**Hand-over after the visit: robot for solar string lay-up**

The customer rents lay-up cells to makers of solar modules. They want a six-axis industrial robot arm with a vacuum bar that lifts strings of cells from a conveyor and lays them on glass. We should plan for 400 a year. The cells move between sites and are often run by new crews, in two shifts.

**Work**
- Payload is 20 kg including the tool, with 1,840 mm from the base axis to the wrist centre.
- The conveyor lies behind the robot and the glass in front. The base must turn through at least 300° in all, and half a turn may take 2 s.
- Strings are up to 900 mm long, about 180 mm wide and 0.5 kg. No end may hang more than 100 mm past its last grip. Cell pitch changes between jobs, and a missing cell mustn't make the bar drop the string.

**Fits**
- The frame has four M16 threads, 300 mm front to back by 370 mm across, and two 12 mm dowels on the centre line, 356 mm apart.
- The tool face is ISO 9409-1-40-4-M6, as on the rest of the fleet.
- The control cabinet stands apart and must unplug from the arm. Supply is three-phase 400 V, with air at 6 bar.

**Hard use**
- The arm with its bar must stay under 300 kg for the site cranes.
- Someone will drive it into the end of its travel at full speed. The crew should repair that with small spares, without taking the arm apart.
- Joint positions must survive storage without power and routine servicing. After a repair, the crew must find zero without measuring instruments.
- The hall is indoors, with silicon chips and the odd drip, but no hosing down. No grease may reach the glass.

Processes and suppliers are open.

---

**What the reach and the half-turn ask**

I start with the arm stretched out level. The shoulder sits 208 mm ahead of the base axis and the upper arm is 740 mm long. The wrist centre lies 885 mm along the forearm and 105 mm off the elbow axis, which is 891 mm in a straight line. Together that makes 1,839 mm.

With 20 kg at the tool face, 120 mm past the wrist centre, the payload alone puts 20 × 9.81 × 1.75 = 343 N m on the shoulder. With my estimate of the links' mass the total is about 920 N m. A cycloidal reducer rated at 1,000 N m has 9% in hand over that, too little on a guess. I leave out a balancer, which would be one more thing to wear and adjust, but the torque must be worked out from the finished masses, and a larger reducer fitted if it passes the rating. The elbow sees 20 × 9.81 × 1.005 = 197 N m from the payload and about 360 N m in all, against 410 N m rated.

The base drive lifts no weight, it only accelerates the arm. A 3,000 rpm motor through 121:1 gives 148°/s. With a ramp of 0.4 s, half a turn takes 180/148 + 0.4 = 1.6 s. I estimate the stretched inertia at 176 kg m², so that ramp needs 176 × 2.58/0.4 = 1,140 N m. The drive's peak is 2,500 N m. Used every day at full reach, that would tire the elbow's neck, so a fixed limit in the drive holds it to 1,200 N m. The motor's rotor counts as about 19 kg m² more, so at that limit the ramp takes 195 × 2.58/1,200 = 0.42 s, and the half-turn still 1.6 s.

**Where the six motors go**

The J1 motor could hide in the base, but it is 240 mm long and the drum is only 208 mm high. I stand it upright on the turret instead. The reducer's carrier is screwed to a pedestal in the base and its case turns with the turret. The J2 motor lies on its own axis, opposite a one-sided upper arm. In J1 to J3 the reducer's own main bearings are the joint bearings.

For the wrist I weigh two layouts. Motors at the elbow would drive J5 and J6 through nested shafts, which fill the forearm just where the wires want to run. Motors in the wrist housing add weight far out. They weigh 1.5 kg each and sit about 740 mm from the elbow, so they cost J3 only 3 × 9.81 × 0.74 = 22 N m. I put them in the housing, lying across it, each with a belt under a side cover. J5 has a strain wave unit of 80:1. J6 goes through a mitre pair and a unit of 50:1, and the controller cancels its coupling with J5.

J4 has to be hollow for the wires. Its motor sits 65 mm beside the axis, which is the centre distance of 37 and 67 teeth at module 1.25. The wheel turns a flat 50:1 strain wave set, for 90.5:1 overall. That set has no bearing of its own, so one crossed roller bearing carries the forearm. Its static limit is 29.5 kN × 85/2 mm = 1,250 N m, against about 230 N m at rest with full payload.

**Castings and turned parts**

At 400 a year, sand casting suits the large hollow links. Die-casting tools wouldn't pay, and they can't form the enclosed rooms that sand cores give. The base is grey iron. The turret and upper arm are ductile iron, because a crash loads narrow lugs on both and the one-sided arm is twisted as well as bent. Elbow, forearm, wrist housing and wrist body are A356 aluminium, which keeps weight off J2 and J3. The forearm's wall is 5.5 mm. At the 71 mm neck the payload bends it with 196 N × 393 mm / 17,200 mm³ = 4.5 MPa, so pouring round a core sets that wall, not strength. Bearing seats that must line up are bored in one set-up, which the housings have to allow.

Shafts, hubs and the J4 bearing housing are turned steel, ground where bearings or seals need it. Boxes and brackets are laser-cut sheet, bent where needed. Motors, reducers, bearings, belts, connectors and the ejector are bought.

O-rings close the gear rooms, lip seals run on the shafts, and the J1 to J4 motors are ordered with shaft oil seals. An O-ring under a motor's flange alone would leave grease a way along the shaft.

**Ending a crash in a cheap part**

Rubber buffers alone can't hold a full-speed crash. I estimate about 650 J at J1 with the arm stretched and the motor's rotor counted. Inside each polyurethane piece I therefore put soft metal that gives way above what the drive alone can push and below what should break a casting.

- **J1:** the turret's nose meets a 17 mm pin of S355, 20 mm above its lug. Over 16 mm thick this steel yields at 345 MPa, so the pin hinges at 345 × 17³/6 = 282 N m, or 14.1 kN. At its torque limit the drive can push 1,200/0.214 = 5.6 kN. Spread over the nose's height, 31 mm up on average, that is 174 N m, hardly more than the 166 N m at which the pin's skin yields, so any set is tiny. The pin's 25 mm foot slides out once a set screw is undone. Bent over by a right angle, the pin takes only 282 × π/2 = 443 J of the 650 J. It must be thicker and have a longer lever; the sizes have to be worked out with the drive still pushing, which adds to the 650 J.
- **J2:** a hollow steel stud head, 16 by 13 mm, starts to fold at 68 mm² × 355 = 24 kN, just over the drive's 2,500/0.105 = 23.8 kN.
- **J3:** a head of soft 6061-T4, 16 by 12.5 mm, folds at 78 mm² × 145 = 11.4 kN, against 9.1 kN. At J2 and J3 the arm's weight can add to the push, so the drive's peak may leave a set in these studs too. Their walls must be resized with it counted.

**Wires through turning joints**

The J1 harness rolls as a U in a 42 mm channel between a plastic guide tube and a lined drum wall. There are 187 mm from floor liner to deck. A 30 mm conduit can therefore bend on (187 − 30)/2 = 78 mm at most, where about 100 is usual. That stays open: the drum must grow by about 43 mm, which lifts the whole arm. From the turret the harness runs through the upper arm to the elbow, and the wrist motors' wires go on through a tube of 23 mm bore in J4 and down the hollow forearm.

Two lithium cells on the turret keep the encoder counts, each behind its own diode, so one can be changed while the other holds. Every joint has a pair of 5 mm notches that a gauge enters only at zero, or on J6 also a full turn from it.

**The bar**

A 1,100 mm aluminium profile carries twelve strips with two cups each. The strips slide in a T-slot to suit the cell pitch. The outer cups stand 11 × 68 = 748 mm apart. Twenty-four cups at 6 N hold 144 N, and the string weighs 5 N. A 0.5 mm restrictor limits an open cup to 2 l/min of the ejector's 40.

**Putting it together**

The turret, with both large reducers in it, is lowered on the base and screwed from below. Motors and upper arm follow, then the elbow, built on the bench, and the forearm. The harness is drawn in before the wrist comes on over its leads. Wrist motors, belts, connector box and covers close the arm, and the tool goes on last. For service, a wrist cover comes off with six M3 screws, and slotted motor plates tension the belts.

**Check against the brief**

- **Reach:** met to the nearest 10 mm, at 1,839 mm.
- **Payload:** not shown yet at J2, until the masses are firm. The wrist drives hold it only with the load's centre close to the flange. J5's 44 N m carries 20 kg at 224 mm from its axis, or 104 mm from the flange, and about 95 mm once the wrist's own weight is counted. J6's 21 N m allows 107 mm to the side of its axis. Further out either way, or near both limits at once, the load must be lighter. The tilting moment on the J1 to J3 reducer bearings is still to be confirmed with their supplier.
- **Base turn:** met, 340° against 300°. The missing 20° lie straight behind, so the pick-up point must stand at least 10° to one side, which the customer has yet to agree to. **Half-turn:** 1.6 s by calculation, to be timed. J1's whole peak, used every day at full reach, would tire the elbow's neck, and a broken neck drops the forearm. The J1 drive's fixed limit of 1,200 N m still allows a ramp of 0.42 s and spares the neck the rest. The neck's fatigue life still has to be worked out at that limit, and the neck thickened if it falls short. The design doesn't have the crash changes yet either, and both hold up its release.
- **String:** overhang met at (900 − 748)/2 = 76 mm, under the 100 mm limit, with the strips 68 mm apart. The sliding strips take changes of pitch. Holding with a missing cell is to be tested.
- **Frame and tool face:** met, with M16 holes at 300 × 370 mm, dowels 356 mm apart and four M6 threads on a 40 mm circle. One foot dowel has a round hole and the other a slot, so scatter in their distance can't jam them.
- **Supply:** met, with a 500 V power plug, a signal plug and a 10 bar air union at the rear.
- **Mass:** about 250 kg by estimate, to be weighed.
- **Crash repair:** missed at J4 to J6, which have only the controller's limits and no stops. J4 and J6 turn too far for a fixed stop, and J5 leaves no room for one before it meets its housing. So each needs a shorter travel that ends at a stop, with a soft metal piece that is renewed from outside; travels and forces have to be worked out. J1 misses it too until its pin is changed. At J1 to J3 it is to be tested by bending pins and crushing studs. The worst J2 crash uses the stud's whole stroke and may bend the turret's lug, and a J3 crash may briefly overload the J4 bearing. J2 therefore needs a longer stud and buffer, and J4 a bearing with a higher static limit, both sized for the crash. Lugs, reducers and bearings need inspection afterwards.
- **Positions and zero:** the paired cells should hold the counts, to be tested through a cell change. Six encoders draw 0.18 mA, or 1.6 Ah a year, so the cells must be sized for the longest storage. Finding zero is missed as yet: the notches give it without measuring, but the gauges for them are still to be drawn. J4's has to reach over the bearing housing between its notches, and J6's down a step of 17 mm to the flange, so their shapes have to be worked out.
- **Chips and drips:** foam and gaskets close the box and covers, to be tested. The 2 mm gap between turret and drum stays open, so the drum has a drain. Chips can still reach the J1 loop there, so the gap needs a brush or skirt. None of this will stand a jet.
- **Grease:** every gear room is sealed; leakage is to be tested.
- **Two shifts:** life of the J1 loop is to be tested once the drum is taller, and that of the reducers worked out from the daily cycle.

One limit still has to be set up in the controller as an interlock: with the long bar fitted, J6 turns freely only while J5 is within 85° of straight.

design.py (build123d, millimetres) builds the pieces and their assembly, and ends with product, the parts list, where each made piece names the folder of its shop programs. Its other words: bodies: what moves as one, the first standing still; joins: how the copies of a body hold; joints: a tree, each at 0 in the pose drawn; couples: gears, screws, belts and cables; order: each copy with the way it comes from, and how far; show: about six seconds of the product at work; stands: false if it is held, hung or bolted down; mounted: what a wall, door or bench holds; yearly: how many are made in a year; spec: the ratings, loads, sizes and flows of such a product; drives: what moves each axis; tools: tool points with their payload; unit: two parts of one bought reducer or screw; harnesses: wires and cables with their ends, holds and runs, cut to length. Part 1 of 5:

FILE: design.py
"""Six-axis industrial arm, 20 kg at 1,840 mm, with a vacuum bar for solar strings.

Each link has its own frame: x runs out along the arm, y along the hinges, z up.
"""
import functools
import math
from collections import defaultdict
from contextlib import contextmanager
from typing import NamedTuple

from build123d import *


# ---------------------------------------------------------------- axes and pose
A1, D1 = 208, 465  # J2 ahead of J1 and above the foot
A2 = 740  # J2 to J3
A3, D4 = 105, 885  # J3 to the forearm's axis, and along it to the wrist centre
D6 = 120  # wrist centre to the tool face
Q1, Q2, Q3, Q6 = 8, 28.7, 49.3, 11  # turret turned, upper arm leaning, forearm below level, bar turned
TRAVEL = {"J1": (-170, 170), "J2": (-65, 140), "J3": (-170, 70), "J4": (-180, 180), "J5": (-125, 125), "J6": (-360, 360)}
POSE = {"J1": Q1, "J2": Q2, "J3": Q3 - Q2, "J4": 0, "J5": 90 - Q3, "J6": Q6}

# ---------------------------------------------------------------- shop standards
DRAFT = 1.5
BLEND_R = 4  # where ribs, pads and bosses meet a cast wall
STOCK = 3  # left on a casting where it is machined
LEAD = 0.5  # lead-in chamfer
PLAY = 0.04  # off a pilot or spigot; twice that over 180 mm
SLOT_ROOM = 1  # each way along the slot for a dowel
NIP = 0.02  # off the bore for a bearing that is pressed into aluminium (N7); a ball bearing has one ring pressed, the other slides
PITCH = {3: 0.5, 4: 0.7, 5: 0.8, 6: 1, 8: 1.25, 10: 1.5, 12: 1.75, 16: 2}
TAP_DRILL = {3: 2.5, 4: 3.3, 5: 4.2, 6: 5, 8: 6.8, 10: 8.5, 12: 10.2, 16: 14}
CLEAR = {3: 3.4, 4: 4.5, 5: 5.5, 6: 6.6, 8: 9, 10: 11, 16: 18}
HEAD = {3: (5.5, 2.5), 4: (7, 3), 5: (8.5, 4), 6: (10, 5), 8: (13, 6), 10: (16, 8), 16: (24, 14)}  # ISO 4762 head and key
BEND_R = 3
CLINCH_HOLE = 5.4
CORD, CORD_SEAT, CORD_GROOVE = 2, 1.55, 2.8  # O-rings and their grooves: squeezed 22%, filled to 72%
MOTOR_CORD, MOTOR_CORD_SEAT, MOTOR_CORD_GROOVE = 1.5, 1.15, 2.1  # the same under a motor's flange
CARRIER_SEAL, SPLINE_SEAL, BEND_SEAL = 28, 88, 45  # bores of the O-rings that keep the grease from the reducers' screw holes
KEYS = {8: (2, 0.8), 12: (4, 1.5), 14: (5, 2), 19: (6, 2.5), 22: (6, 2.5)}  # DIN 6885 by shaft: width, and how far the key stands out
KEY_ROOM = 0.3  # over a key in its hub
CIRCLIPS = {12: (11.5, 1), 24: (25.2, 1.2), 32: (33.7, 1.2), 45: (42.5, 1.75)}  # DIN 471 and 472 by shaft or bore: groove diameter, thickness
ZERO_W, ZERO_L = 5, 8  # a notch on each side of every joint: a gauge blade enters both only at the axis's zero


class Servo(NamedTuple):
    side: float
    flange: float
    stator: float  # lengths behind the face: to the brake, to the encoder, over all
    brake: float
    length: float
    cap: float  # across a round encoder cap; 0 for a square one
    pilot: float
    pcd: float
    screw: int
    shaft: float
    shaft_l: float


class Reducer(NamedTuple):
    flange: float
    thick: float
    pcd: float
    count: int
    screw: int
    body: float
    depth: float  # the body behind the flange's seat
    top: float  # the case ahead of it
    out_d: float
    out_z: float
    bore: float
    bolts: list  # in the output: thread, radius, angles


def spaced(count, start=0):
    return [start + 360 * k / count for k in range(count)]


def clusters(middles, *offsets):
    return [middle + side * offset for middle in middles for offset in offsets for side in (-1, 1)]


# ---------------------------------------------------------------- bought drives
MAIN_MOTOR = Servo(120, 12, 160, 200, 240, 96, 110, 135, 8, 22, 55)
ELBOW_MOTOR = Servo(100, 10, 120, 162, 200, 0, 95, 115, 8, 19, 45)
ROLL_MOTOR = Servo(60, 7, 84, 118, 135, 0, 50, 70, 4, 14, 30)
WRIST_MOTOR = Servo(60, 7, 76, 100, 114, 0, 50, 70, 4, 14, 28)
MAIN_RV = Reducer(222, 15, 206, 16, 8, 190, 40, 20, 160, 29, 42, [(10, 48, [90, 270, *clusters((90, 270), 24)]), (8, 68, clusters((90, 270), 7, 21, 35))])
ELBOW_RV = Reducer(159, 12, 146, 16, 6, 130, 32, 17, 118, 25, 34, [(8, 45, clusters((90, 270), 10, 30)), (8, 29, clusters((90, 270), 16))])
BEND_UNIT = Reducer(82, 6, 75, 12, 3, 68, 0, 29, 56, 34, 50, [(5, 17, spaced(8, 22.5))])
TWIST_UNIT = Reducer(79, 8, 71, 12, 3, 60, 26, 11, 46, 16, 40, [(4, 18.5, clusters((90, 180, 270), 14.5))])
# J4's gear is a flat strain wave component set. It has no bearing: its cup yields to the one that carries the forearm.
SPLINE_D, SPLINE_T, SPLINE_BOLTS = 110, 10, (4, 50, spaced(16, 11.25))  # circular spline
FLEX_D, FLEX_L, FLEX_WALL, FLEX_ROOM, FLEX_BOSS, FLEX_BOSS_T, FLEX_BOLTS = 82, 22, 1, 86, 52, 4, (5, 21, spaced(8))  # flexspline
CAM_W, CAM_WEB, CAM_BOLTS, SET_BORE = 8, 5, (4, 20, spaced(4, 45)), 32  # wave generator; its bore is the flexspline's too
MAIN_GAP, ELBOW_GAP = 115, 96  # reducer's seat to its motor's face
J1_WALL, J2_WALL, J3_WALL = 36, 36, 28  # length of the bore for each motor
CARRIER_DOWEL, MAIN_DOWEL, ELBOW_DOWEL = 8, 55, 40  # the dowel that clocks each carrier, and how far it stands from the axis
J2_CLOCK, J3_CLOCK = 0, 60  # how the screw clusters lie on the upper arm

# ---------------------------------------------------------------- base
FOOT_L, FOOT_W, FOOT_T, FOOT_R = 390, 420, 18, 30
FOOT_BOLTS, FOOT_DOWELS, FOOT_EYES = (300, 370), [(-178, 0), (178, 0)], (352, 304)
BED_T, BED_RIM, BED_HOLE = 20, 12, 200  # the plate of the cell's frame that the robot is bolted to
DRUM_R, DRUM_FOOT_R, DRUM_H = 180, 184, 208
DRUM_BORE_R, FLOOR_T = 168, 22
PEDESTAL_R, PEDESTAL_FOOT_R, PEDESTAL_WALL, CARRIER_WALL = 96, 109, 18, 22
WINDOW_W, WINDOW_H, WINDOW_Z = 170, 92, 76  # from the box into the drum
GUIDE_D, GUIDE_WALL, LINER_T, CHANNEL_TOP = 250, 3.5, 1, 207  # the J1 loop rolls in a smooth channel, between a plastic tube and the drum's liners
DRAIN_R, DRAIN_D, FLOOR_BLEND = 140, 10, 3
STOP_R, STOP_BACK, STOP_LOW, STOP_Z = 214, 244, 166, 202  # the lug of the J1 stop
STOP_W, STOP_ROOT, STOP_ROOT_W = 70, 130, 220  # its flanks spread into the drum's wall
STOP_PIN, STOP_PIN_L, STOP_SLEEVE = 17, 42, 28  # the turret's nose meets a soft steel pin, which bends over in a crash and is renewed
STOP_FOOT, STOP_SOCKET, STOP_FILLET, STOP_SCREW_DOWN = 25, 30, 3, 19  # its thicker foot stays straight, and draws out when a set screw is undone
DRUM_RIB_R, DRUM_RIB_W, DRUM_RIB_HOLES = 190, 40, (100, 180)
BOX_W, BOX_TOP, BOX_LOW, BOX_BACK, BOX_SLOPE = 260, 162, 19.5, -268, 12
BOX_PAD_ANGLE, BOX_PAD_R, BOX_SCREWS_Z = 132, 184.5, (42, 88, 134)
LEDGE_R, LEDGE_Z, LEDGE_W, ROOF_SEAL_T = 197, 156.5, 253, 5  # the box's roof presses a foam strip on this ledge of the drum
BOX_GASKET_T, BOX_GASKET_FITTED = 3, 2  # foam under the connector plate

# ---------------------------------------------------------------- turret
DECK_Z, DECK_T, DECK_R, DECK_PAD_Z = 210, 16, 181, 242
MOTOR_POST = 126  # the square that carries the J1 motor
HEAD_R, HEAD_NEAR, HEAD_FAR = 114, -62, 40
NEAR_WEB = [(-100, 220, 0), (-84, 316, 30), (130, 530, 0), (250, 465, 0), (268, 380, 0), (174, 312, 90), (156, 220, 0)]  # x, z, corner radius
FAR_WEB = [(30, 220, 0), (30, 312, 0), (72, 312, 8), (76, 400, 60), (112, 490, 0), (250, 465, 0), (276, 382, 0), (186, 318, 90), (167, 220, 0)]
NEAR_WEB_T, NEAR_WEB_Y, NEAR_WEB_SKEW, FAR_WEB_T, FAR_WEB_Y = 12, -68, 5, 28, 34
WEB_PAD, WEB_STEP, WEB_SLOT, WEB_SLOT_W = (-4, 308), (-18, 376), ((22, 288), (72, 313)), 18
DECK_RIBS, DECK_RIB_HOLE_R, HEAD_PAD_R, HEAD_BOSS_Y = (52, 140, -72), 150, 80, -28
NOSE_LUG = [(110, 98, 0), (168, 62, 30), (192, 20, 12), (226, 18, 6), (226, -18, 6), (192, -20, 12), (168, -66, 30), (110, -98, 0)]
CABLE_SLOT, CABLE_SLOT_Y = (44, 76), -8  # the motors' plugs pass it; a split plate then closes it
GROMMET_BORE, GROMMET_WAIST, GROMMET_D, GROMMET_LIP = 20, 30, 38, 2.5
CABLE_R, DECK_CLAMP_ANGLE = 141, 243  # where the harness rises and is clamped
LOOP_R, LOOP_ANGLE = 145.5, 226  # the J1 loop's moving end, under the deck
FLOOR_CLAMP_ANGLE, FLOOR_CLAMP_Z = 203, 58  # its fixed end, on the guide tube and facing the window
J2_STOPS, J2_STOP_LEVER, J2_BUFFER_Y = (-90, 158), 105, -106  # there the arm's flanks land flat on the buffers
J2_BUFFER, J2_LUG = (30, 20, 8), (38, 26)  # diameter, height and stud; the lug's width and thickness
J2_CRUSH = (16, 13, 18, 2)  # the stud's hollow steel head in the buffer folds up in a crash: its diameter, bore, height and floor

# ---------------------------------------------------------------- upper arm
SHOULDER_R, ARM_HALF, WAIST_X = 97, 71, 215
ARM_INNER, ARM_HUB, ARM_PARTING, ARM_WALL, ARM_EDGE = -82, -88, -104, 10, 11
ARM_CROWN = [(-110, -132, 0), (95, -174, 500), (570, -174, 500), (830, -120, 0)]  # the outer face: x, y, radius
SHOULDER_POCKET_R, ELBOW_POCKET_R = 81, 57
CORE_HOLES, CORE_HOLE_D = (205, 505), 44
ARM_RIB_X, ARM_RIB_H, INNER_PAD_Z = 128, 3, 44
J3_BUFFER_R, J3_BUFFER_Y, J3_BUFFERS = 112, -77, (162, 198)
J3_STOPS, J3_BUFFER = (-174, 74), (22, 16, 6)  # there the elbow's lug lands flat on the buffers; their diameter, height and stud
J3_CRUSH = (16, 12.5, 14.5, 1.5)  # the head of their crush stud, of aluminium, which is softer than that lug
ARM_PADS, ARM_PAD_Y = (162, 514), -176
ARM_CLAMPS = (113, 551)  # screws of the two clamp plates

# ---------------------------------------------------------------- elbow
ELBOW_R, ELBOW_NEAR, ELBOW_FAR = 88, -66, 24
J3_PORT_Y = -8
DRUM_PAD = (6, ELBOW_FAR + 3, -73)
HAUNCH_X, HAUNCH_Z, HAUNCH_R = 108, 135, 20  # the neck's top sweeps up the gear case's back wall and braces it
NECK = [(20, 40, 0), (20, 80, 0), (HAUNCH_X, 77, HAUNCH_R), (130, HAUNCH_Z, 0), (170, HAUNCH_Z, 0), (170, 56, 0), (148, 46, 60), (60, -56, 0)]
NECK_POCKETS = [[(72, 68, 4), (98, 67, 4), (98, 38, 4), (76, 30, 4)], [(77, 22, 4), (102, 31, 4), (108, 18, 4), (77, -20, 4)], [(105, 67, 3), (122, 66, 10), (122, 36, 3), (114, 26, 3), (105, 40, 3)]]
CASE_R, CASE_BACK, CASE_FRONT, RING_R, RING_X = 67, 127, 174, 64, 196.5
ROLL_OFFSET, ROLL_FACE, ROLL_SEAT = 65, 105, 188  # the J4 motor beside the axis; the seat of the J4 input cartridge
GEAR_ROOM_X, GEAR_ROOM_D, CARTRIDGE_D = 143, 90, 115
LOBE_R, ROLL_PORT_X, ROLL_PORT_SHIFT = 37, 157, 21  # the lobe round the pinion; the plugs on its two flanks
BOOM_PAD_X, BOOM_PAD_Z = 158, 189
ELBOW_CLAMP, ELBOW_CLAMP_TURN = (66, -42, 94), 30
GEAR_M, PINION_Z, WHEEL_Z, GEAR_W, BACKLASH = 1.25, 37, 67, 12, 0.08

# ---------------------------------------------------------------- forearm and wrist
ROOT_X, ROOT_T, ROOT_R = 244, 12, 61
ROLLER_BORE, ROLLER_D, ROLLER_W, ROLLER_PITCH, ROLLER_X = 55, 120, 15, 85, 220  # the sealed crossed roller bearing that carries the forearm
ROLLER_INNER_BOLTS, ROLLER_OUTER_BOLTS, ROLLER_SINK = (5, 32.5, spaced(8)), (5, 52.5, spaced(8, 22.5)), 5.4  # each ring is of one piece and is screwed down
WRIST_X, CUFF_T, CUFF_R = 658, 10, 47
CUFF_LUG_R, CUFF_LUG_L, CUFF_LUG_W = 52, 9, 14
FOREARM = [(258, 45), (318, 45), (470, 40.5), (612, 35.5), (646, 35.5)]  # x, radius
FOREARM_WALL, FOREARM_BOSSES = 5.5, (400, 553)
ROOT_BOLTS, CUFF_BOLTS = (6, 52.5, clusters((45, 135, 225, 315), 9)), (5, 41, clusters((0, 180), 11, 33))
ROOT_SPIGOT, CUFF_SPIGOT, SPIGOT_L = 82, 66, 3
FORK_R, FORK_HALF, FORK_GAP, FORK_START = 47, 62, 47, 674
THROAT_X, THROAT_LIP_X = 812, 792
COVER_START, COVER_STEP, COVER_LOW, COVER_HIGH, COVER_WALL = 675, (706, 753), 23.5, 29.5, 3.5
COVER_SCREWS, COVER_SCREW_Z = (694, 728, 788), 45  # the first pair stands in line with the others, clear of a motor plate
GASKET_T, GASKET_FITTED = 0.5, 0.4
BELT_PITCH, BELT_W, BELT_Y, PULLEY_TEETH, J5_BELT, J6_BELT = 5, 9, 73, 20, 450, 325
PLATE_Y, PLATE_T, PLATE_SCREWS = 52, 4, [(x, z) for x in (-21, -7) for z in (-36, 36)]  # wrist motor plates
SMALL_SOCKET, SOCKET_LANE = (13.6, 10.4, 14), 29  # two lie on the back of each wrist motor, above the housing's rim and beside the belt
BARREL_R, BARREL_HALF, NOSE_R, NOSE_X = 46, 46, 44, 90
BEND_SEAT, TRUNNION_D, TRUNNION_BOLTS = 56, 44, (4, 26, spaced(6, 30))
MITRE_M, MITRE_Z, MITRE_BACK = 1.25, 20, 23
SHIM_T = 0.5  # shims are picked in steps of 0.02 at assembly
# Tool flange: ISO 9409-1-40-4-M6
FLANGE_D, FLANGE_PCD, FLANGE_RECESS, FLANGE_PIN = 50, 40, 25, 6

# ---------------------------------------------------------------- harness fittings
LOOP_CLAMP, CONDUIT_CLAMP = (30, 20, 42), (27.5, 22, 44)  # bore, screws from its middle, height
DECK_CLAMP, DECK_CLAMP_FOOT, DECK_CLAMP_SCREWS = (32, 36, 42), 8, [(-10, 0), (10, 0)]  # it is narrow enough to run in the loop's channel
BATTERY_BOX, BATTERY_BOX_Y, BATTERY_BOX_Z, GLAND_PITCH, GLAND_BORE = (116, 112, 56), 118, 368, 26, 6.3
SHELF_T, SHELF_W, SHELF_Z, SHELF_SCREW_Z = 4, 96, 314, 296  # the battery box's bracket
BOARD_L, BOARD_W, BOARD_T, BOARD_SCREWS, STANDOFF, STANDOFF_D = 76, 92, 1.6, (68, 84), 8, 4.2
CELL_X, CELL_Y = -18, 24
POWER_SOCKET, SIGNAL_SOCKET = (-52, 76, 96, 70), (42, 42, 72, 58)  # place across the plate, width, height, depth of the hood
LUG_T, LOCK_WASHER_T = 0.8, 0.6  # an earth point: a ring terminal on a toothed washer, which bites through the paint
EARTH_STUD_X, EARTH_STUD_L = 30, 12  # in the floor of the connector box
SOCKET_H, AIR_INLET_Y = 26, 94

# ---------------------------------------------------------------- tool and boom
TOOL_W, TOOL_L, TOOL_T, TOOL_H = 54, 80, 10, 84  # the cage between flange and bar
BAR_L, BAR_W, BAR_H, BAR_SHIFT = 1100, 20, 60, 60
STATIONS, STATION_PITCH, STATION_SHIFT, CUP_SPAN = 12, 68, 68, 84
BOOM_L, BOOM_W, BOOM_T, POST_L, POST_W, POST_H = 490, 30, 12, 50, 44, 34


# ================================================================ features
FLIP = Rot(180, 0, 0)
B = Pos(0, 0, BED_T)  # the sole of the base
ON_BASE = (Align.CENTER, Align.CENTER, Align.MIN)
WAYS = {"+X": (1, 0, 0), "-X": (-1, 0, 0), "+Y": (0, 1, 0), "-Y": (0, -1, 0), "+Z": (0, 0, 1), "-Z": (0, 0, -1)}


def facing(way, x=0, y=0, z=0):
    """A plane through a point that looks along an axis; its x is the piece's x, or y on an end face."""
    return Plane((x, y, z), WAYS["+Y" if "X" in way else "+X"], WAYS[way])


def polar(radius, angle):
    return radius * math.cos(math.radians(angle)), radius * math.sin(math.radians(angle))


def ring(radius, angles, turn=0):
    return [polar(radius, angle + turn) for angle in angles]


def corners(width, height):
    return [(i * width / 2, j * height / 2) for i, j in ((1, 1), (-1, 1), (-1, -1), (1, -1))]


def outline(points):
    """A polygon through (x, y) or (x, y, corner radius)."""
    area = sum(a[0] * b[1] - a[1] * b[0] for a, b in zip(points, points[1:] + points[:1]))
    with BuildSketch() as sketch:
        Polygon(*[p[:2] for p in points[:: 1 if area > 0 else -1]], align=None)
        for x, y, *radius in points:
            if any(radius):
                fillet(sketch.vertices().sort_by_distance((x, y, 0))[0], radius[0])
    return sketch.sketch


def disc(d, x=0, y=0):
    with BuildSketch() as sketch:
        with Locations((x, y)):
            Circle(d / 2)
    return sketch.sketch


def oblong(start, end, width):
    with BuildSketch() as sketch:
        SlotCenterPoint((Vector(start) + Vector(end)) / 2, end, width)
    return sketch.sketch


def tile(width, height, radius=0, x=0, y=0):
    if 2 * radius == height:
        return oblong((x - width / 2 + radius, y), (x + width / 2 - radius, y), height)
    return outline([(x + u, y + v, radius) for u, v in corners(width, height)])


def pear(r1, r2, distance):
    """Two circles, the second along x, and their tangents."""
    angle = math.degrees(math.acos((r1 - r2) / distance))
    (ax, ay), (bx, by) = polar(r1, angle), polar(r2, angle)
    with BuildSketch() as sketch:
        with BuildLine():
            ThreePointArc((ax, ay), (-r1, 0), (ax, -ay))
            Line((ax, -ay), (distance + bx, -by))
            ThreePointArc((distance + bx, -by), (distance + r2, 0), (distance + bx, by))
            Line((distance + bx, by), (ax, ay))
        make_face()
    return sketch.sketch


def prism(plane, sketch, height, taper=0, edge=0, mode=Mode.ADD):
    """Extrudes a sketch from a plane, with draft and a rounded far edge if asked."""
    face, up = sketch.face(), Vector(0, 0, height)
    solid = Solid.extrude_taper(face if face.normal_at().Z > 0 else -face, up, taper) if taper else Solid.extrude(face, up)
    if edge:
        solid = solid.fillet(edge, solid.faces().sort_by(Axis.Z)[-1].edges())
    solid = solid.moved(plane.location)
    return solid if mode == Mode.PRIVATE else add(solid, mode=mode)


def rod(plane, d, start, end, mode=Mode.ADD, at=(0, 0)):
    return prism(plane.offset(start), disc(d, *at), end - start, mode=mode)


def turned(plane, profile, mode=Mode.ADD):
    """Revolves (radius, height, corner radius) about the plane's normal."""
    solid = Solid.revolve((Plane.XZ * outline(profile)).face(), 360, Axis.Z).moved(plane.location)
    return solid if mode == Mode.PRIVATE else add(solid, mode=mode)


def stepped(bore, *steps, lead=LEAD):
    """The profile of a turned piece from its steps (diameter, from, to), with both ends chamfered."""
    side = [(d / 2, z) for d, start, end in steps if end > start for z in (start, end)]
    (r0, z0), (r1, z1) = side[0], side[-1]
    return [(bore / 2, z0), (r0 - lead, z0), (r0, z0 + lead), *side[1:-1], (r1, z1 - lead), (r1 - lead, z1), (bore / 2, z1)]


def parted(plane, sketch, above, below, edge=0, mode=Mode.ADD):
    """A cast slab that is drafted both ways from its parting plane."""
    upper, lower = (prism(Plane.XY, sketch, height, DRAFT, edge, Mode.PRIVATE) for height in (above, below))
    solid = upper.fuse(lower.mirror(Plane.XY)).moved(plane.location)
    return solid if mode == Mode.PRIVATE else add(solid, mode=mode)


class Seat(NamedTuple):
    """A round machined face or bore: its floor, diameter and height, what is open already, and the chamfer at its mouth."""
    name: str
    plane: Plane
    d: float
    height: float
    cored: float = 0
    lead: float = 0
    boss: float = 0  # a spigot that is left standing

    def solids(self):
        r, h, c, b = self.d / 2, self.height, self.lead, self.boss / 2
        inner = [(b - c, h), (b, h - c)] if b and c else [(b, h)]
        outer = [(r, h - c), (r + c, h)] if c and not b else [(r, h)]
        return [turned(self.plane, [(b, 0), (r, 0), *outer, *inner], Mode.PRIVATE)]


class Pad(NamedTuple):
    """A rectangular machined face or pocket."""
    name: str
    plane: Plane
    width: float
    length: float
    height: float
    corner: float = 11

    def solids(self):
        return [prism(self.plane, tile(self.width, self.length, self.corner), self.height, mode=Mode.PRIVATE)]


class Holes(NamedTuple):
    """Holes into a face: "drill", "spot" (flat-bottomed), "tap" or "ream"."""
    name: str
    plane: Plane
    points: list
    kind: str
    d: float
    depth: float
    through: bool = False
    sink: float = 0  # width of a countersink at the mouth

    @property
    def pilot(self):
        """The drill and how deep its full diameter goes."""
        if self.kind == "tap":
            return TAP_DRILL[self.d], self.depth + (0 if self.through else 3 * PITCH[self.d])
        if self.kind == "ream":
            return self.d - (0.1 if self.d < 5 else 0.2 if self.d <= 13 else 0.5), self.depth + (0 if self.through else 1.5)
        return self.d, self.depth

    def solids(self):
        r, (drill, deep) = self.d / 2, self.pilot
        point = 0 if self.through or self.kind == "spot" else drill / 2 * math.tan(math.radians(20))
        below = [(drill / 2, -self.depth), (drill / 2, -deep)] if deep > self.depth else []
        mouth = [(r + self.sink, 0), (r, -self.sink)] if self.sink else [(r, 0)]
        one = turned(Plane.XY, [(0, 0), *mouth, (r, -self.depth), *below, (0, -deep - point)], Mode.PRIVATE)
        return [one.moved(place) for place in self.places()]

    def places(self, above=0):
        return [self.plane.location * Pos(x, y, above) for x, y in self.points]

    def threads(self):
        ends = zip(self.places(), self.places(-self.depth))
        return [{"male": False, "d": self.d, "pitch": PITCH[self.d], "from": point(a), "to": point(b)} for a, b in ends if self.kind == "tap"]


class DowelSlot(NamedTuple):
    """A short slot along the x of a face. It clocks a piece that a pilot or another dowel centres; its width holds 0.02 each way."""
    name: str
    plane: Plane
    d: float
    depth: float
    lead: float = LEAD

    @property
    def pocket(self):
        return slot(self.name, self.plane.offset(-self.depth).location, self.d + PLAY + 2 * SLOT_ROOM, self.d + PLAY, self.depth)

    def solids(self):
        shape = tile(self.pocket.width, self.pocket.length, self.pocket.corner)
        return [*self.pocket.solids(), prism(self.plane.offset(-self.lead), shape, self.lead, -45, mode=Mode.PRIVATE)]


class Scallops(NamedTuple):
    """Screw seats behind a flange, cut by a disc cutter that runs along arcs outside its rim."""
    name: str
    plane: Plane
    inner: float  # the radius that the cutter comes in to
    middles: tuple
    half_angle: float
    cutter: float = 44
    width: float = 8

    def solids(self):
        with BuildSketch() as path:
            for middle in self.middles:
                arc = [polar(self.inner + self.cutter / 2, middle + k * self.half_angle) for k in (-1, 0, 1)]
                SlotArc(Edge.make_three_point_arc(*arc), self.cutter)
        return [Solid.extrude(self.plane * face, -self.plane.z_dir * self.width) for face in path.faces()]


def blend(part, radius=BLEND_R):
    """Fillets the seam that the last feature left on a casting."""
    fillet(part.edges(Select.NEW), radius)


def machine(*cuts):
    """Takes the machined features out of the part that is being built."""
    if cuts:
        add([solid for cut in cuts for solid in cut.solids()], mode=Mode.SUBTRACT)


def point(place, x=0, y=0, z=0):
    return [round(v, 3) for v in (place * Pos(x, y, z)).position]


def along(place, x=0, y=0, z=0):
    return [round(v, 6) for v in ((place * Pos(x, y, z)).position - place.position).normalized()]


CENTRE = [(0, 0)]


def motor_bolts(motor):
    return ring(motor.pcd / 2, spaced(4, 45))


def motor_seal(axis, face, motor):
    return Seat(f"{axis} motor seal", face.offset(-MOTOR_CORD_SEAT), motor.pilot + 2 * MOTOR_CORD_GROOVE, MOTOR_CORD_SEAT, cored=motor.pilot)


def carrier_seal(axis, seat):
    return Seat(f"{axis} carrier seal", seat.offset(-CORD_SEAT), CARRIER_SEAL + 2 * CORD, CORD_SEAT)


def carrier_slot(axis, seat, radius, angle=0):
    """For the dowel in a reducer's carrier; it points at the pilot's centre"""
    return DowelSlot(f"{axis} dowel slot", Plane(seat.location * Rot(0, 0, angle) * Pos(radius, 0)), CARRIER_DOWEL, 10)


def case_bolts(unit):
    return ring(unit.pcd / 2, spaced(unit.count, 180 / unit.count))


def radial(radius, angle, z=0):
    """A plane that looks away from the z axis; its x points up."""
    return Plane((*polar(radius, angle), z), (0, 0, 1), (*polar(1, angle), 0))


def slot(name, floor, length, width, height):
    """A round-ended slot along the x of its floor."""
    return Pad(name, Plane(floor), length, width, height, width / 2)


def zero_notch(axis, face, radius, angle):
    """In the edge of a round face, from this radius outward"""
    return slot(f"{axis} zero", face.location * Rot(0, 0, angle) * Pos(radius + ZERO_W, 0, -ZERO_L), 2 * ZERO_W, ZERO_W, ZERO_L)


def zero_slot(axis, pad, length, angle=0):
    """Right across a pad."""
    return slot(f"{axis} zero", pad.location * Rot(0, 0, angle) * Pos(0, 0, -3), length + 2 * ZERO_W, ZERO_W, 3)


def named(*cuts):
    return {cut.name: cut for cut in cuts}


# ================================================================ base
CARRIER_Z = DECK_Z - MAIN_RV.out_z
PEDESTAL_Z = CARRIER_Z + 3
BOX_PADS = [radial(BOX_PAD_R, angle, BOX_SCREWS_Z[1]) for angle in (BOX_PAD_ANGLE, -BOX_PAD_ANGLE)]
GUIDE_BORE_R = GUIDE_D / 2 - GUIDE_WALL
FLOOR_CLAMP_PAD = radial(GUIDE_BORE_R, FLOOR_CLAMP_ANGLE, FLOOR_CLAMP_Z)
EARTH_PAD = facing("-X", -DRUM_R - 8, 0, 138)
FOOT_DOWEL_HOLE = Holes("foot dowel", facing("-Z"), FOOT_DOWELS[:1], "ream", 12, 16, sink=2.5)
BASE_CUTS = named(
    Pad("sole", facing("-Z"), FOOT_L + 10, FOOT_W + 10, STOCK),
    *[Holes(f"M{m} head seats", facing("-Z", z=CARRIER_Z - CARRIER_WALL - 8), ring(r, a), "spot", HEAD[m][0] + 1.5, 8) for m, r, a in MAIN_RV.bolts],
    Holes("tooling holes", facing("+Z", z=PEDESTAL_Z + STOCK), ring(26, spaced(6)), "drill", CLEAR[6], CARRIER_WALL + STOCK + 4, True),
    Holes("foot holes", facing("-Z"), corners(*FOOT_BOLTS), "drill", CLEAR[16], FOOT_T, True),
    FOOT_DOWEL_HOLE,
    DowelSlot("foot dowel slot", facing("-Z", *FOOT_DOWELS[1]), FOOT_DOWEL_HOLE.d, FOOT_DOWEL_HOLE.depth, FOOT_DOWEL_HOLE.sink),
    Holes("loop clamp", FLOOR_CLAMP_PAD, ring(LOOP_CLAMP[1], (0, 180)), "tap", 5, 11),
    Holes("well drain", facing("-Z"), [(-DRAIN_R, 0)], "drill", DRAIN_D, FLOOR_T, True),
    slot("drain groove", facing("-Z", 28 - DRAIN_R, 0, 3).location, 66, DRAIN_D, 3),
    Seat("rim", facing("+Z", z=DRUM_H), 2 * DRUM_R + 4, STOCK, cored=2 * DRUM_BORE_R - 6),
    Pad("rib top", facing("+Z", DRUM_R, 0, DRUM_H), 30, DRUM_RIB_W + 20, STOCK),
    Seat("pedestal top", facing("+Z", z=PEDESTAL_Z), 2 * PEDESTAL_R + 8, STOCK),
    Seat("carrier seat", facing("+Z", z=CARRIER_Z), MAIN_RV.out_d, 3, lead=LEAD),
    carrier_seal("J1", facing("+Z", z=CARRIER_Z)),
    *[Holes(f"M{m} carrier holes", facing("+Z", z=CARRIER_Z), ring(r, a), "drill", CLEAR[m], CARRIER_WALL, True) for m, r, a in MAIN_RV.bolts],
    carrier_slot("J1", facing("+Z", z=CARRIER_Z), MAIN_DOWEL),
    Holes("J1 drain", facing("+Z", z=CARRIER_Z - CORD_SEAT), CENTRE, "tap", 10, CARRIER_WALL, True),
    Holes("foot seats", facing("+Z", z=FOOT_T + 2), corners(*FOOT_BOLTS), "spot", 34, 4),
    Holes("eye seats", facing("+Z", z=FOOT_T + 2), corners(*FOOT_EYES), "spot", 26, 3.5),
    Holes("lifting threads", facing("-Z"), corners(*FOOT_EYES), "tap", 10, FOOT_T, True),  # for DIN 580 M10 eye bolts
    *[Holes(f"box screws {k}", plane, [(z - BOX_SCREWS_Z[1], 0) for z in BOX_SCREWS_Z], "tap", 5, 9) for k, plane in enumerate(BOX_PADS)],
    Holes("earth", EARTH_PAD, CENTRE, "tap", 5, 11),
    Seat("stop socket", facing("+Z", -STOP_R, 0, STOP_Z - STOP_SOCKET), STOP_FOOT, STOP_SOCKET, lead=LEAD),
    Holes("stop screw", radial(STOP_BACK, 180, STOP_Z - STOP_SCREW_DOWN), CENTRE, "tap", 6, STOP_BACK - STOP_R - STOP_FOOT / 2 + 1, True),
    *[Holes(f"rib thread {z}", radial(DRUM_RIB_R - z * math.tan(math.radians(1)), 0, z), CENTRE, "tap", 6, 9) for z in DRUM_RIB_HOLES],
    zero_notch("J1", facing("+Z", z=DRUM_H), DECK_R - 2, 0),
)


def base_ring_room():
    """The room for the harness loop, between pedestal and drum."""
    top, deck = DRUM_H + 40, PEDESTAL_Z + STOCK
    with BuildPart() as ribs:
        for angle, width in zip(spaced(3, FLOOR_CLAMP_ANGLE), (16, 7, 7)):  # they centre the guide tube, and the first takes the loop's clamp
            prism(radial(PEDESTAL_R, angle, FLOOR_CLAMP_Z), tile(80, width, 3, x=-10), 30)
        rod(Plane.XY, 2 * GUIDE_BORE_R, 0, top, Mode.INTERSECT)
    with BuildPart() as room:
        turned(Plane.XY, [(0, deck), (PEDESTAL_R, deck), (PEDESTAL_FOOT_R, FLOOR_T, 8), (DRUM_BORE_R, FLOOR_T, FLOOR_BLEND), (DRUM_BORE_R, DRUM_H + STOCK), (DRUM_BORE_R - 1, top), (0, top)])
        add(ribs.part, mode=Mode.SUBTRACT)
    return room.part


def pedestal_room():
    under = CARRIER_Z - CARRIER_WALL - 1
    return turned(Plane.XY, [(0, -STOCK), (PEDESTAL_FOOT_R - PEDESTAL_WALL + 1, -STOCK), (PEDESTAL_R - PEDESTAL_WALL + 3, under, 4), (0, under)], Mode.PRIVATE)


def ledge_outline(inner):
    """The part of a ring round the drum that lies inside the connector box."""
    with BuildSketch() as sketch:
        Circle(LEDGE_R)
        Circle(inner, mode=Mode.SUBTRACT)
        add(tile(LEDGE_R, LEDGE_W, 0, -LEDGE_R), mode=Mode.INTERSECT)
    return sketch.sketch


def stop_lug():
    flank = [(-STOP_ROOT, STOP_ROOT_W / 2, 0), (-STOP_BACK, STOP_W / 2, 12)]
    with BuildPart() as lug:
        prism(facing("+Z", z=STOP_LOW), outline(flank + [(x, -y, radius) for x, y, radius in flank[::-1]]), STOP_Z - STOP_LOW)
        fillet(lug.edges().filter_by(Plane.XY), BLEND_R)
    return lug.part


@functools.cache
def base_skin():
    with BuildPart() as base:
        prism(facing("+Z", z=-STOCK), tile(FOOT_L, FOOT_W, FOOT_R), FOOT_T + STOCK, DRAFT, edge=3)
        turned(Plane.XY, [(0, 0), (DRUM_FOOT_R + 6, 0), (DRUM_FOOT_R + 6, FOOT_T), (DRUM_FOOT_R, FOOT_T, 4), (DRUM_R, DRUM_H + STOCK), (0, DRUM_H + STOCK)])
        for pad in BOX_PADS:
            prism(pad.offset(-10), tile(146, 28, 4, x=-3), 10)
        add(stop_lug())
        blend(base)
        prism(facing("-Z", z=LEDGE_Z), ledge_outline(DRUM_R - 4), 10)
        prism(Plane.XY, tile(20, DRUM_RIB_W, 6, x=DRUM_RIB_R - 10), DRUM_H + STOCK, 1)  # rib at the front
        rod(EARTH_PAD, 20, -12, 0)
    return base.part


@functools.cache
def base_casting():
    with BuildPart() as base:
        add(base_skin())
        add([base_ring_room(), pedestal_room()], mode=Mode.SUBTRACT)
        prism(facing("-X", -130, 0, WINDOW_Z), tile(WINDOW_W, WINDOW_H, 15), 70, mode=Mode.SUBTRACT)
    return base.part


def make_base():
    with BuildPart() as base:
        add(base_casting())
        machine(*BASE_CUTS.values())
    return base.part


GUIDE_HOLES = Holes("clamp holes", FLOOR_CLAMP_PAD.offset(GUIDE_WALL), BASE_CUTS["loop clamp"].points, "drill", CLEAR[6], GUIDE_WALL + 0.5, True)
LINER_R, LINER_SEAM, LINER_NOTCH = DRUM_BORE_R - 0.05, 2, 31  # the wall liner's outside; degrees left open at its seam, and cut from each end for the window
LINER_LOW, LINER_LINTEL = FLOOR_T + FLOOR_BLEND, WINDOW_Z + WINDOW_H / 2


def make_guide_tube():
    with BuildPart() as guide:
        tube(2 * GUIDE_BORE_R, GUIDE_D, FLOOR_T, CHANNEL_TOP)
        machine(GUIDE_HOLES)
    return guide.part


def make_wall_liner():
    with BuildPart() as liner:
        for low, start in ((LINER_LINTEL, 0), (LINER_LOW, LINER_NOTCH)):
            with BuildSketch(Plane.XZ.rotated((0, 0, start))):
                add(tile(LINER_T, CHANNEL_TOP - low, 0, LINER_R - LINER_T / 2, (low + CHANNEL_TOP) / 2))
            revolve(axis=Axis.Z, revolution_arc=360 - LINER_SEAM - 2 * start)
    return liner.part


def make_floor_liner():
    with BuildPart() as liner:
        with BuildSketch():
            Circle(DRUM_BORE_R - FLOOR_BLEND)
            Circle(GUIDE_D / 2 + 0.5, mode=Mode.SUBTRACT)
            with Locations((-DRAIN_R, 0)):
                Circle(DRAIN_D / 2 + 1, mode=Mode.SUBTRACT)
        extrude(amount=LINER_T)
    return liner.part


def make_roof_seal():
    with BuildPart() as seal:
        extrude(ledge_outline(DRUM_R + 1), ROOF_SEAL_T)
    return seal.part


# ================================================================ turret
def drive_cuts(axis, seat, unit, face, motor, wall, spot, stock=STOCK, corner=11):
    """What a housing needs for a cycloidal reducer on one side and its motor on the other."""
    return [
        Seat(f"{axis} reducer face", seat, spot, stock, cored=unit.body - 10),
        Seat(f"{axis} reducer bore", seat.offset(-unit.depth - 2), unit.body, unit.depth + 2, cored=unit.body - 10, lead=1),
        Holes(f"{axis} case screws", seat, case_bolts(unit), "tap", unit.screw, 2 * unit.screw + 2),
        Pad(f"{axis} motor face", face, motor.side + 9, motor.side + 9, STOCK, corner),
        Seat(f"{axis} motor bore", -face.offset(STOCK + 0.5), motor.pilot, wall + STOCK + 1, cored=motor.pilot - 10),
        motor_seal(axis, face, motor),
        Seat(f"{axis} motor lead-in", face.offset(-MOTOR_CORD_SEAT - 1), motor.pilot, 1, lead=LEAD),
        Holes(f"{axis} motor screws", face, motor_bolts(motor), "tap", motor.screw, 17),
    ]


FLANK = math.degrees(math.atan2(ARM_HALF, WAIST_X) + math.acos(SHOULDER_R / math.hypot(WAIST_X, ARM_HALF)))  # from the upper arm's axis to the normal of its flanks
J1_SEAT, J1_FACE = facing("-Z", z=DECK_Z), facing("+Z", z=DECK_Z + MAIN_GAP)
J2_SEAT, J2_FACE = facing("-Y", A1, HEAD_NEAR, D1), facing("+Y", A1, HEAD_NEAR + MAIN_GAP, D1)
J2_BUFFER_FACES = [Plane(Pos(A1, J2_BUFFER_Y, D1) * Rot(0, stop - 90 + side * FLANK, 0) * facing("-X", SHOULDER_R + J2_BUFFER[1], 0, side * J2_STOP_LEVER).location)
                   for stop, side in zip(J2_STOPS, (-1, 1))]
NEAR_WEB_PLANE = Plane((0, NEAR_WEB_Y, 0), (*polar(1, NEAR_WEB_SKEW), 0), (*polar(1, NEAR_WEB_SKEW - 90), 0))

DECK_CLAMP_SEAT = Pos(*polar(LOOP_R, LOOP_ANGLE), DECK_Z) * Rot(0, 0, LOOP_ANGLE + 90) * FLIP
LOOP_SCREWS = [point(DECK_CLAMP_SEAT, *screw)[:2] for screw in DECK_CLAMP_SCREWS]
DECK_USER_PAD, CABLE_PLATE_SCREWS = (-10, 144), [(x, y) for x in (-30, 14) for y in (-42, 42)]
TURRET_CUTS = named(
    *drive_cuts("J1", J1_SEAT, MAIN_RV, J1_FACE, MAIN_MOTOR, J1_WALL, 2 * DECK_R + 10, corner=31.5),
    *drive_cuts("J2", J2_SEAT, MAIN_RV, J2_FACE, MAIN_MOTOR, J2_WALL, 2 * HEAD_R + 4, stock=15),
    Pad("cable slot", facing("+Z", -CABLE_R, CABLE_SLOT_Y, DECK_Z - 0.5), *CABLE_SLOT, DECK_PAD_Z - DECK_Z + 0.5, corner=20),
    Holes("loop clamp seats", facing("+Z", z=DECK_Z + DECK_T + 2), LOOP_SCREWS, "spot", 10, 3),
    Holes("loop clamp", J1_SEAT, [(x, -y) for x, y in LOOP_SCREWS], "drill", CLEAR[5], DECK_T, True),
    zero_notch("J1", J1_SEAT, DECK_R - 3, 0),
    Pad("cable pad", facing("+Z", -CABLE_R - 16, CABLE_SLOT_Y, DECK_PAD_Z), 88, 120, STOCK),
    Holes("cable plate", facing("+Z", -CABLE_R, CABLE_SLOT_Y, DECK_PAD_Z), CABLE_PLATE_SCREWS, "tap", 5, 11),
    Seat("clamp pad", facing("+Z", *polar(150, DECK_CLAMP_ANGLE), DECK_PAD_Z), 70, STOCK),
    Holes("deck clamp", facing("+Z", z=DECK_PAD_Z), [polar(150 + s * CONDUIT_CLAMP[1], DECK_CLAMP_ANGLE) for s in (-1, 1)], "tap", 5, 13),
    Pad("user pad", facing("+Z", *DECK_USER_PAD, DECK_PAD_Z), 110, 56, STOCK),
    Holes("battery bracket", facing("+Y", 0, MOTOR_POST / 2, SHELF_SCREW_Z), [(-39, 0), (39, 0)], "tap", 6, 14),
    Holes("J2 grease", facing("+Y", A1 + 20, HEAD_FAR - 6, D1 - 76), CENTRE, "tap", 10, 17, True),
    Holes("J2 vent", facing("+Y", A1 - 45, HEAD_FAR - 6, D1 + 76), CENTRE, "tap", 6, 24, True),
    Holes("J1 grease", radial(112, DECK_RIBS[0], 254), CENTRE, "tap", 10, 26, True),
    Holes("J1 vent", facing("-X", -MOTOR_POST / 2, 0, 306), CENTRE, "tap", 6, 12, True),
    *[Holes(f"buffer {k}", plane, CENTRE, "tap", J2_BUFFER[2], 14) for k, plane in enumerate(J2_BUFFER_FACES)],
    zero_slot("J2", facing("+Z", A1, HEAD_BOSS_Y, D1 + HEAD_R + 6), 34, 90),
    Holes("head pads", facing("+Y", A1, HEAD_FAR - 1, D1), [p for s in (-13, 13) for p in ((HEAD_PAD_R, s), (s, -HEAD_PAD_R))], "tap", 5, 10),
    Holes("web pad", NEAR_WEB_PLANE.offset(NEAR_WEB_T + 3), [(WEB_PAD[0] + s, WEB_PAD[1]) for s in (-17, 17)], "tap", 5, 9),
    Holes("web plug", facing("+Y", 134, FAR_WEB_Y - 6, 334), CENTRE, "tap", 10, 12),
    Holes("deck threads", facing("+Z", z=DECK_PAD_Z), [*ring(DECK_RIB_HOLE_R, DECK_RIBS), *[(DECK_USER_PAD[0] + s, DECK_USER_PAD[1]) for s in (-30, 30)]], "tap", 6, 12),
)


def grease_room(seat, unit, motor, gap, past=0):
    """The cored room from a reducer's bore to its motor's."""
    wide, slim, floor = unit.body / 2 - STOCK, motor.pilot / 2 - STOCK, unit.depth + 7
    return turned(seat, [(0, STOCK + past), (wide, STOCK + past), (wide, -floor, 4), (slim + 4, -floor - 8, 6), (slim + 4, J1_WALL - gap), (slim, J1_WALL - gap - 4), (slim, -gap - STOCK - past), (0, -gap - STOCK - past)], Mode.PRIVATE)


def head_room(seat, unit, motor, gap, wall, past=0):
    """The same in a drum, which is hollow up to its end wall."""
    wide, slim = unit.body / 2 - STOCK, motor.pilot / 2 - STOCK
    return turned(seat, [(0, STOCK + past), (wide, STOCK + past), (wide, wall - gap, 6), (slim, wall - gap, 4), (slim, -gap - STOCK - past), (0, -gap - STOCK - past)], Mode.PRIVATE)


@functools.cache
def turret_casting():
    deck, width = DECK_Z + DECK_T, HEAD_FAR - HEAD_NEAR
    on_deck, rise, far = facing("+Z", z=deck - 4), DECK_PAD_Z + STOCK - deck + 4, facing("+Y", A1, HEAD_FAR - 8, D1)
    with BuildPart() as turret:
        turned(Plane.XY, [(0, DECK_Z - STOCK), (DECK_R + 0.5, DECK_Z - STOCK), (DECK_R, deck, 3), (113, deck, 8), (111, 268, 12), (50, 282), (0, 282)])
        prism(NEAR_WEB_PLANE, outline(NEAR_WEB), NEAR_WEB_T, edge=4)
        blend(turret, 3)
        prism(facing("-Y", y=FAR_WEB_Y), outline(FAR_WEB), FAR_WEB_T, edge=4)
        blend(turret)
        prism(facing("+Z", z=270), tile(MOTOR_POST, MOTOR_POST, 14), J1_FACE.origin.Z - 2 - 270)  # J1 motor pedestal
        prism(J1_FACE.offset(-2), tile(125, 125, 31), 2 + STOCK)
        prism(on_deck, tile(96, 40, 8, *DECK_USER_PAD), rise, DRAFT)
        blend(turret)
        prism(on_deck.rotated((0, 0, DECK_CLAMP_ANGLE)), tile(58, 26, 5, x=150), rise, DRAFT)
        blend(turret)
        for angle in DECK_RIBS:
            prism(on_deck.rotated((0, 0, angle)), tile(76, 24, 5, x=140), 20, 3, edge=3)
            blend(turret)
        prism(on_deck, outline(NOSE_LUG), 22, edge=3)
        prism(NEAR_WEB_PLANE.offset(NEAR_WEB_T - 1), tile(52, 18, 8, *WEB_PAD), 4, edge=2)
        blend(turret)
        prism(facing("-Y", y=FAR_WEB_Y - 10), outline([(122, 222), (122, 310, 60), (140, 390), (158, 380), (138, 308, 50), (138, 222)]), 82)  # cross web
        blend(turret)
        turned(facing("+Y", A1, HEAD_NEAR, D1), [(0, -STOCK), (HEAD_R, -STOCK), (HEAD_R - 5, width, 6), (HEAD_R - 15, width, 2), (HEAD_R - 19, width - 6, 3), (0, width - 6)])
        prism(far, tile(130, 130, 14), J2_FACE.origin.Y + STOCK - far.origin.Y, 4)  # J2 motor boss
        blend(turret)
        prism(far, tile(14, 40, 6, x=HEAD_PAD_R), 7, edge=2)
        blend(turret)
        prism(far, tile(40, 14, 6, y=-HEAD_PAD_R), 7, edge=2)
        blend(turret)
        prism(far, tile(12, 24, 3, y=-HEAD_PAD_R - 12), 6.5, edge=2)  # a rib ties this pad to the rim
        prism(Plane(Pos(A1, HEAD_BOSS_Y, D1) * Rot(0, 45, 0)).offset(HEAD_R - 8), tile(30, 16, 8), 10, edge=1.5)  # pad on the rim
        blend(turret, 2)
        rod(facing("+Z", A1, HEAD_BOSS_Y, D1), 34, HEAD_R - 10, HEAD_R + 6)  # boss for the zero slot
        blend(turret)
        prism(facing("-Y", y=FAR_WEB_Y), outline([(120, 250, 6), (88, 300, 8), (92, 400, 5), (140, 350, 60), (196, 336, 4), (172, 300, 60), (168, 250, 6)]), 6, mode=Mode.SUBTRACT)
        prism(on_deck, outline([(-100, 46), (-184, 46, 8), (-196, 20, 20), (-196, -24, 20), (-182, -62, 8), (-100, -62)]), rise, DRAFT)
        for face in J2_BUFFER_FACES:  # buffer lugs
            prism(Plane(face.origin, -face.z_dir, WAYS["-Y"]).offset(-42), tile(J2_LUG[1], J2_LUG[0], 3, J2_LUG[1] / 2), 60, edge=2)
            blend(turret)
        prism(Plane(NEAR_WEB_PLANE.location * Pos(*WEB_STEP) * Rot(0, 0, 45)), tile(54, 18, 4), NEAR_WEB_T, edge=3)  # step on the web's edge
        prism(NEAR_WEB_PLANE, oblong(*WEB_SLOT, WEB_SLOT_W), NEAR_WEB_T + 1, mode=Mode.SUBTRACT)
        add(grease_room(J1_SEAT, MAIN_RV, MAIN_MOTOR, MAIN_GAP), mode=Mode.SUBTRACT)
        add(head_room(J2_SEAT, MAIN_RV, MAIN_MOTOR, MAIN_GAP, J2_WALL, past=15), mode=Mode.SUBTRACT)
    return turret.part


def make_turret():
    with BuildPart() as turret:
        add(turret_casting())
        machine(*TURRET_CUTS.values())
    return turret.part


# ================================================================ upper arm
CARRIER_Y, J3_LUG_Y = ARM_HUB - 3, J3_BUFFER_Y + 10
J3_BUFFER_FACES = [Plane(Pos(A2, J3_BUFFER_Y) * Rot(0, -angle, 0) * facing(way, J3_BUFFER_R).location) for angle, way in zip(J3_BUFFERS, ("-Z", "+Z"))]


def hub_cuts(axis, x, unit, clock, dowel, pocket, swept):
    seat = facing("+Y", x, CARRIER_Y)
    return [
        Seat(f"{axis} hub face", facing("+Y", x, ARM_HUB), swept, ARM_INNER - ARM_HUB),
        Seat(f"{axis} carrier seat", seat, unit.out_d, 3, lead=LEAD),
        carrier_seal(axis, seat),
        *[Holes(f"{axis} holes at {r}", seat, ring(r, a, -clock), "drill", CLEAR[m], CARRIER_WALL + STOCK, True) for m, r, a in unit.bolts],
        carrier_slot(axis, seat, dowel, -clock),
        Seat(f"{axis} screw face", facing("-Y", x, CARRIER_Y - CARRIER_WALL), 2 * pocket - 8, STOCK),
    ]


ARM_CUTS = named(
    *hub_cuts("J2", 0, MAIN_RV, J2_CLOCK, MAIN_DOWEL, SHOULDER_POCKET_R, 236),
    *hub_cuts("J3", A2, ELBOW_RV, J3_CLOCK, ELBOW_DOWEL, ELBOW_POCKET_R, 190),
    *[Pad(f"buffer seat {k}", Plane(face.offset(12).origin - (0, 11.5, 0), face.z_dir, (0, 1, 0)), 24, 52, 24) for k, face in enumerate(J3_BUFFER_FACES)],
    *[Holes(f"buffer {k}", face, CENTRE, "tap", J3_BUFFER[2], 11) for k, face in enumerate(J3_BUFFER_FACES)],
    Holes("earth", facing("-Y", 52, CARRIER_Y - CARRIER_WALL, -38), CENTRE, "tap", 5, 11),
    Holes("inner threads", facing("+Y", CORE_HOLES[1], ARM_INNER + ARM_RIB_H, INNER_PAD_Z), [(-13, 0), (13, 0)], "tap", 6, ARM_WALL + ARM_RIB_H + 1, True),
    zero_slot("J2", facing("+Y", ARM_RIB_X, ARM_INNER + ARM_RIB_H), 16),
    zero_slot("J3", facing("+Y", A2 - J3_BUFFER_R, J3_LUG_Y), 26),
    *[Pad(f"pad {x}", facing("-Y", x, ARM_PAD_Y), 36, 76, STOCK) for x in (*ARM_CLAMPS, *ARM_PADS)],
    *[Holes(f"clamp screws {x}", facing("-Y", x, ARM_PAD_Y), [(0, -21), (0, 21)], "tap", 5, 15, True) for x in ARM_CLAMPS],
    *[Holes(f"user threads {x}", facing("-Y", x, ARM_PAD_Y), [(0, -16), (0, 16)], "tap", 5, 12, True) for x in ARM_PADS],
    *[Holes(f"middle thread {x}", facing("-Y", x, ARM_PAD_Y), CENTRE, "tap", 10, 12, True) for x in ARM_PADS],
)


def arm_outline(inset=0):
    """The side view: a round shoulder that runs in to the waist, then straight to the round elbow end."""
    r, half, lean = SHOULDER_R - inset, ARM_HALF - inset, math.radians(FLANK)
    x, z = polar(r, math.degrees(lean))
    waist = x + (z - half) * math.tan(lean)
    with BuildSketch() as sketch:
        with BuildLine():
            ThreePointArc((x, z), (-r, 0), (x, -z))
            FilletPolyline((x, -z), (waist, -half), (A2, -half), radius=900)
            ThreePointArc((A2, -half), (A2 + half, 0), (A2, half))
            FilletPolyline((A2, half), (waist, half), (x, z), radius=900)
        make_face()
    return sketch.sketch


@functools.cache
def arm_skin():
    with BuildPart() as arm:
        parted(facing("-Y", y=ARM_PARTING), arm_outline(), 80, ARM_INNER - ARM_PARTING)
        prism(facing("+Z", z=-120), outline([*ARM_CROWN, (830, 0), (-110, 0)]), 240, mode=Mode.INTERSECT)
        sides = [face for face in arm.faces() if abs(face.normal_at().Y) < 0.1]
        fillet([e for f in arm.faces() if f not in sides for e in f.edges() if any(e in side.edges() for side in sides)], ARM_EDGE)
        for x in ARM_CLAMPS:
            prism(facing("-Y", x, -168), tile(20, 62, 8), -168 - ARM_PAD_Y + 2, 6)
            blend(arm, 2)
        for x in ARM_PADS:
            prism(facing("-Y", x, -170), tile(22, 54, 10), -170 - ARM_PAD_Y + 2, 10)
            blend(arm, 2)
        for side in (-1, 1):  # ribs of the inner face
            prism(facing("+Y", ARM_RIB_X, ARM_INNER - 10, side * 63), tile(44, 18, 5), 10 + ARM_RIB_H, 10, edge=1.5)
            blend(arm, 1.5)
        for x, z, length, width in ((ARM_RIB_X, 0, 16, 36), (CORE_HOLES[1], INNER_PAD_Z, 44, 18)):  # pads for the zero slot and the inner threads
            prism(facing("+Y", x, ARM_INNER - 1, z), tile(length, width, 5), 1 + ARM_RIB_H, 10)
            blend(arm, 2)
        track, (first, second) = facing("+Y", A2, ARM_HUB - 1), J3_BUFFERS
        turned(track, [(94, 0), (128, 0, 2), (130, 10), (92, 10)], Mode.SUBTRACT)  # the elbow's lug runs here
        prism(track.offset(-1), outline([polar(*p) for p in ((99, first - 1.5), (125, first - 1.5), (125, 180), (125, second + 1.5), (99, second + 1.5), (99, 180))]), 23, DRAFT, edge=2)  # buffer lug
    return arm.part


@functools.cache
def arm_room():
    """The hollow, with the two hub pockets that open it and the two core holes."""
    inner, floor = ARM_INNER - ARM_WALL, facing("-Y", y=CARRIER_Y - CARRIER_WALL - 2)
    with BuildPart() as room:
        prism(facing("-Y"), arm_outline(ARM_WALL + 1), 200)
        prism(facing("+Z", z=-120), outline([(88, inner - 6), (122, inner - 6), (150, inner), (580, inner), (606, inner - 6), (674, inner - 6), (674, -200), (88, -200)]), 240, mode=Mode.INTERSECT)
        prism(facing("+Z", y=ARM_WALL, z=-120), outline([*ARM_CROWN, (830, 0), (-110, 0)]), 240, mode=Mode.INTERSECT)
        fillet([e for e in room.edges() if abs(e.tangent_at(0.5).X) > 0.8], 5)
        for x, turn, shape in ((0, 0, pear(SHOULDER_POCKET_R, 30, 70)), (A2, 180, pear(ELBOW_POCKET_R, 40, 120))):
            prism(Plane(facing("+Y", x, floor.origin.Y - 80).location * Rot(0, 0, turn)), shape, 80, edge=4)
        for x in CORE_HOLES:
            rod(facing("+Y", x, ARM_INNER), CORE_HOLE_D, -20, 1)
    return room.part


def make_upper_arm():
    with BuildPart() as arm:
        add(arm_skin())
        add(arm_room(), mode=Mode.SUBTRACT)
        machine(*ARM_CUTS.values())
    return arm.part


# ================================================================ elbow housing
J3_SEAT, J3_FACE = facing("-Y", y=ELBOW_NEAR), facing("+Y", y=ELBOW_NEAR + ELBOW_GAP)
J4_AXIS, J4_FACE = facing("+X", z=A3), facing("-X", ROLL_FACE, ROLL_OFFSET, A3)
USER_PAD = facing("+Y", 150, ROLL_OFFSET + 40, A3)
LOBE_ANGLE = math.degrees(math.acos((CASE_R - LOBE_R) / ROLL_OFFSET))
ROLL_PORTS = [Plane(J4_AXIS.location * radial(CASE_R, side * LOBE_ANGLE, ROLL_PORT_X).location * Pos(0, side * ROLL_PORT_SHIFT)) for side in (1, -1)]
ELBOW_CUTS = named(
    *drive_cuts("J3", J3_SEAT, ELBOW_RV, J3_FACE, ELBOW_MOTOR, J3_WALL, 2 * ELBOW_R + 4),
    Seat("J4 rim", J4_AXIS.offset(RING_X), 2 * RING_R + 10, 5, cored=80),
    Seat("J4 flange room", J4_AXIS.offset(ROLL_SEAT), CARTRIDGE_D + 1, RING_X - ROLL_SEAT, cored=80),
    Seat("J4 bore", J4_AXIS.offset(GEAR_ROOM_X), GEAR_ROOM_D, ROLL_SEAT - GEAR_ROOM_X, lead=1),
    Seat("seal seat", J4_AXIS.offset(GEAR_ROOM_X - 7), 40, 7, lead=LEAD),
    Seat("tube hole", J4_AXIS.offset(HAUNCH_X), 35, GEAR_ROOM_X - 7 - HAUNCH_X),
    Holes("J4 case screws", J4_AXIS.offset(ROLL_SEAT), ring(*SPLINE_BOLTS[1:]), "tap", 4, 15),
    Pad("J4 motor face", facing("+Y", ROLL_FACE - 12, ROLL_OFFSET - 36, A3), 24, 92, 74),
    Seat("J4 motor bore", J4_FACE.offset(-12), ROLL_MOTOR.pilot, 12),
    motor_seal("J4", J4_FACE, ROLL_MOTOR),
    Holes("J4 motor screws", J4_FACE, motor_bolts(ROLL_MOTOR), "tap", 4, 10),
    Pad("user pad", USER_PAD, 44, 44, STOCK),
    Holes("user bracket", USER_PAD, [(-9, 0), (9, 0)], "tap", 5, 8.5),
    Pad("boom pad", facing("+Z", BOOM_PAD_X, 0, BOOM_PAD_Z), 76, 76, 5),
    Holes("boom screws", facing("+Z", BOOM_PAD_X, 0, BOOM_PAD_Z), [(-15, 0), (15, 0)], "tap", 6, 16),
    Pad("clamp pad", Plane(Pos(*ELBOW_CLAMP) * Pos(-6, 16.5)), 88, 80, 28),
    Holes("clamp screws", facing("+Z", *ELBOW_CLAMP), ring(CONDUIT_CLAMP[1], (0, 180), ELBOW_CLAMP_TURN), "tap", 5, 13),
    Holes("J3 grease", facing("-X", -ELBOW_R, J3_PORT_Y), CENTRE, "tap", 6, 27, True),
    Holes("J3 vent", facing("-Z", 0, J3_PORT_Y, -ELBOW_R), CENTRE, "tap", 6, 27, True),
    Holes("J4 fill", ROLL_PORTS[0], CENTRE, "tap", 10, 22, True),
    Holes("J4 drain", ROLL_PORTS[1], CENTRE, "tap", 10, 22, True),
    Holes("drum threads", facing("+Y", *DRUM_PAD), [(-7, 0), (7, 0)], "tap", 4, 8),
    Holes("ring thread", Plane(J4_AXIS.location * radial(RING_R, 157.5, ROLL_SEAT - 4).location), CENTRE, "tap", 5, 7),
    zero_notch("J3", J3_SEAT, ELBOW_R - 5, -90),
    zero_notch("J4", J4_AXIS.offset(RING_X), RING_R - 3, 180),
)
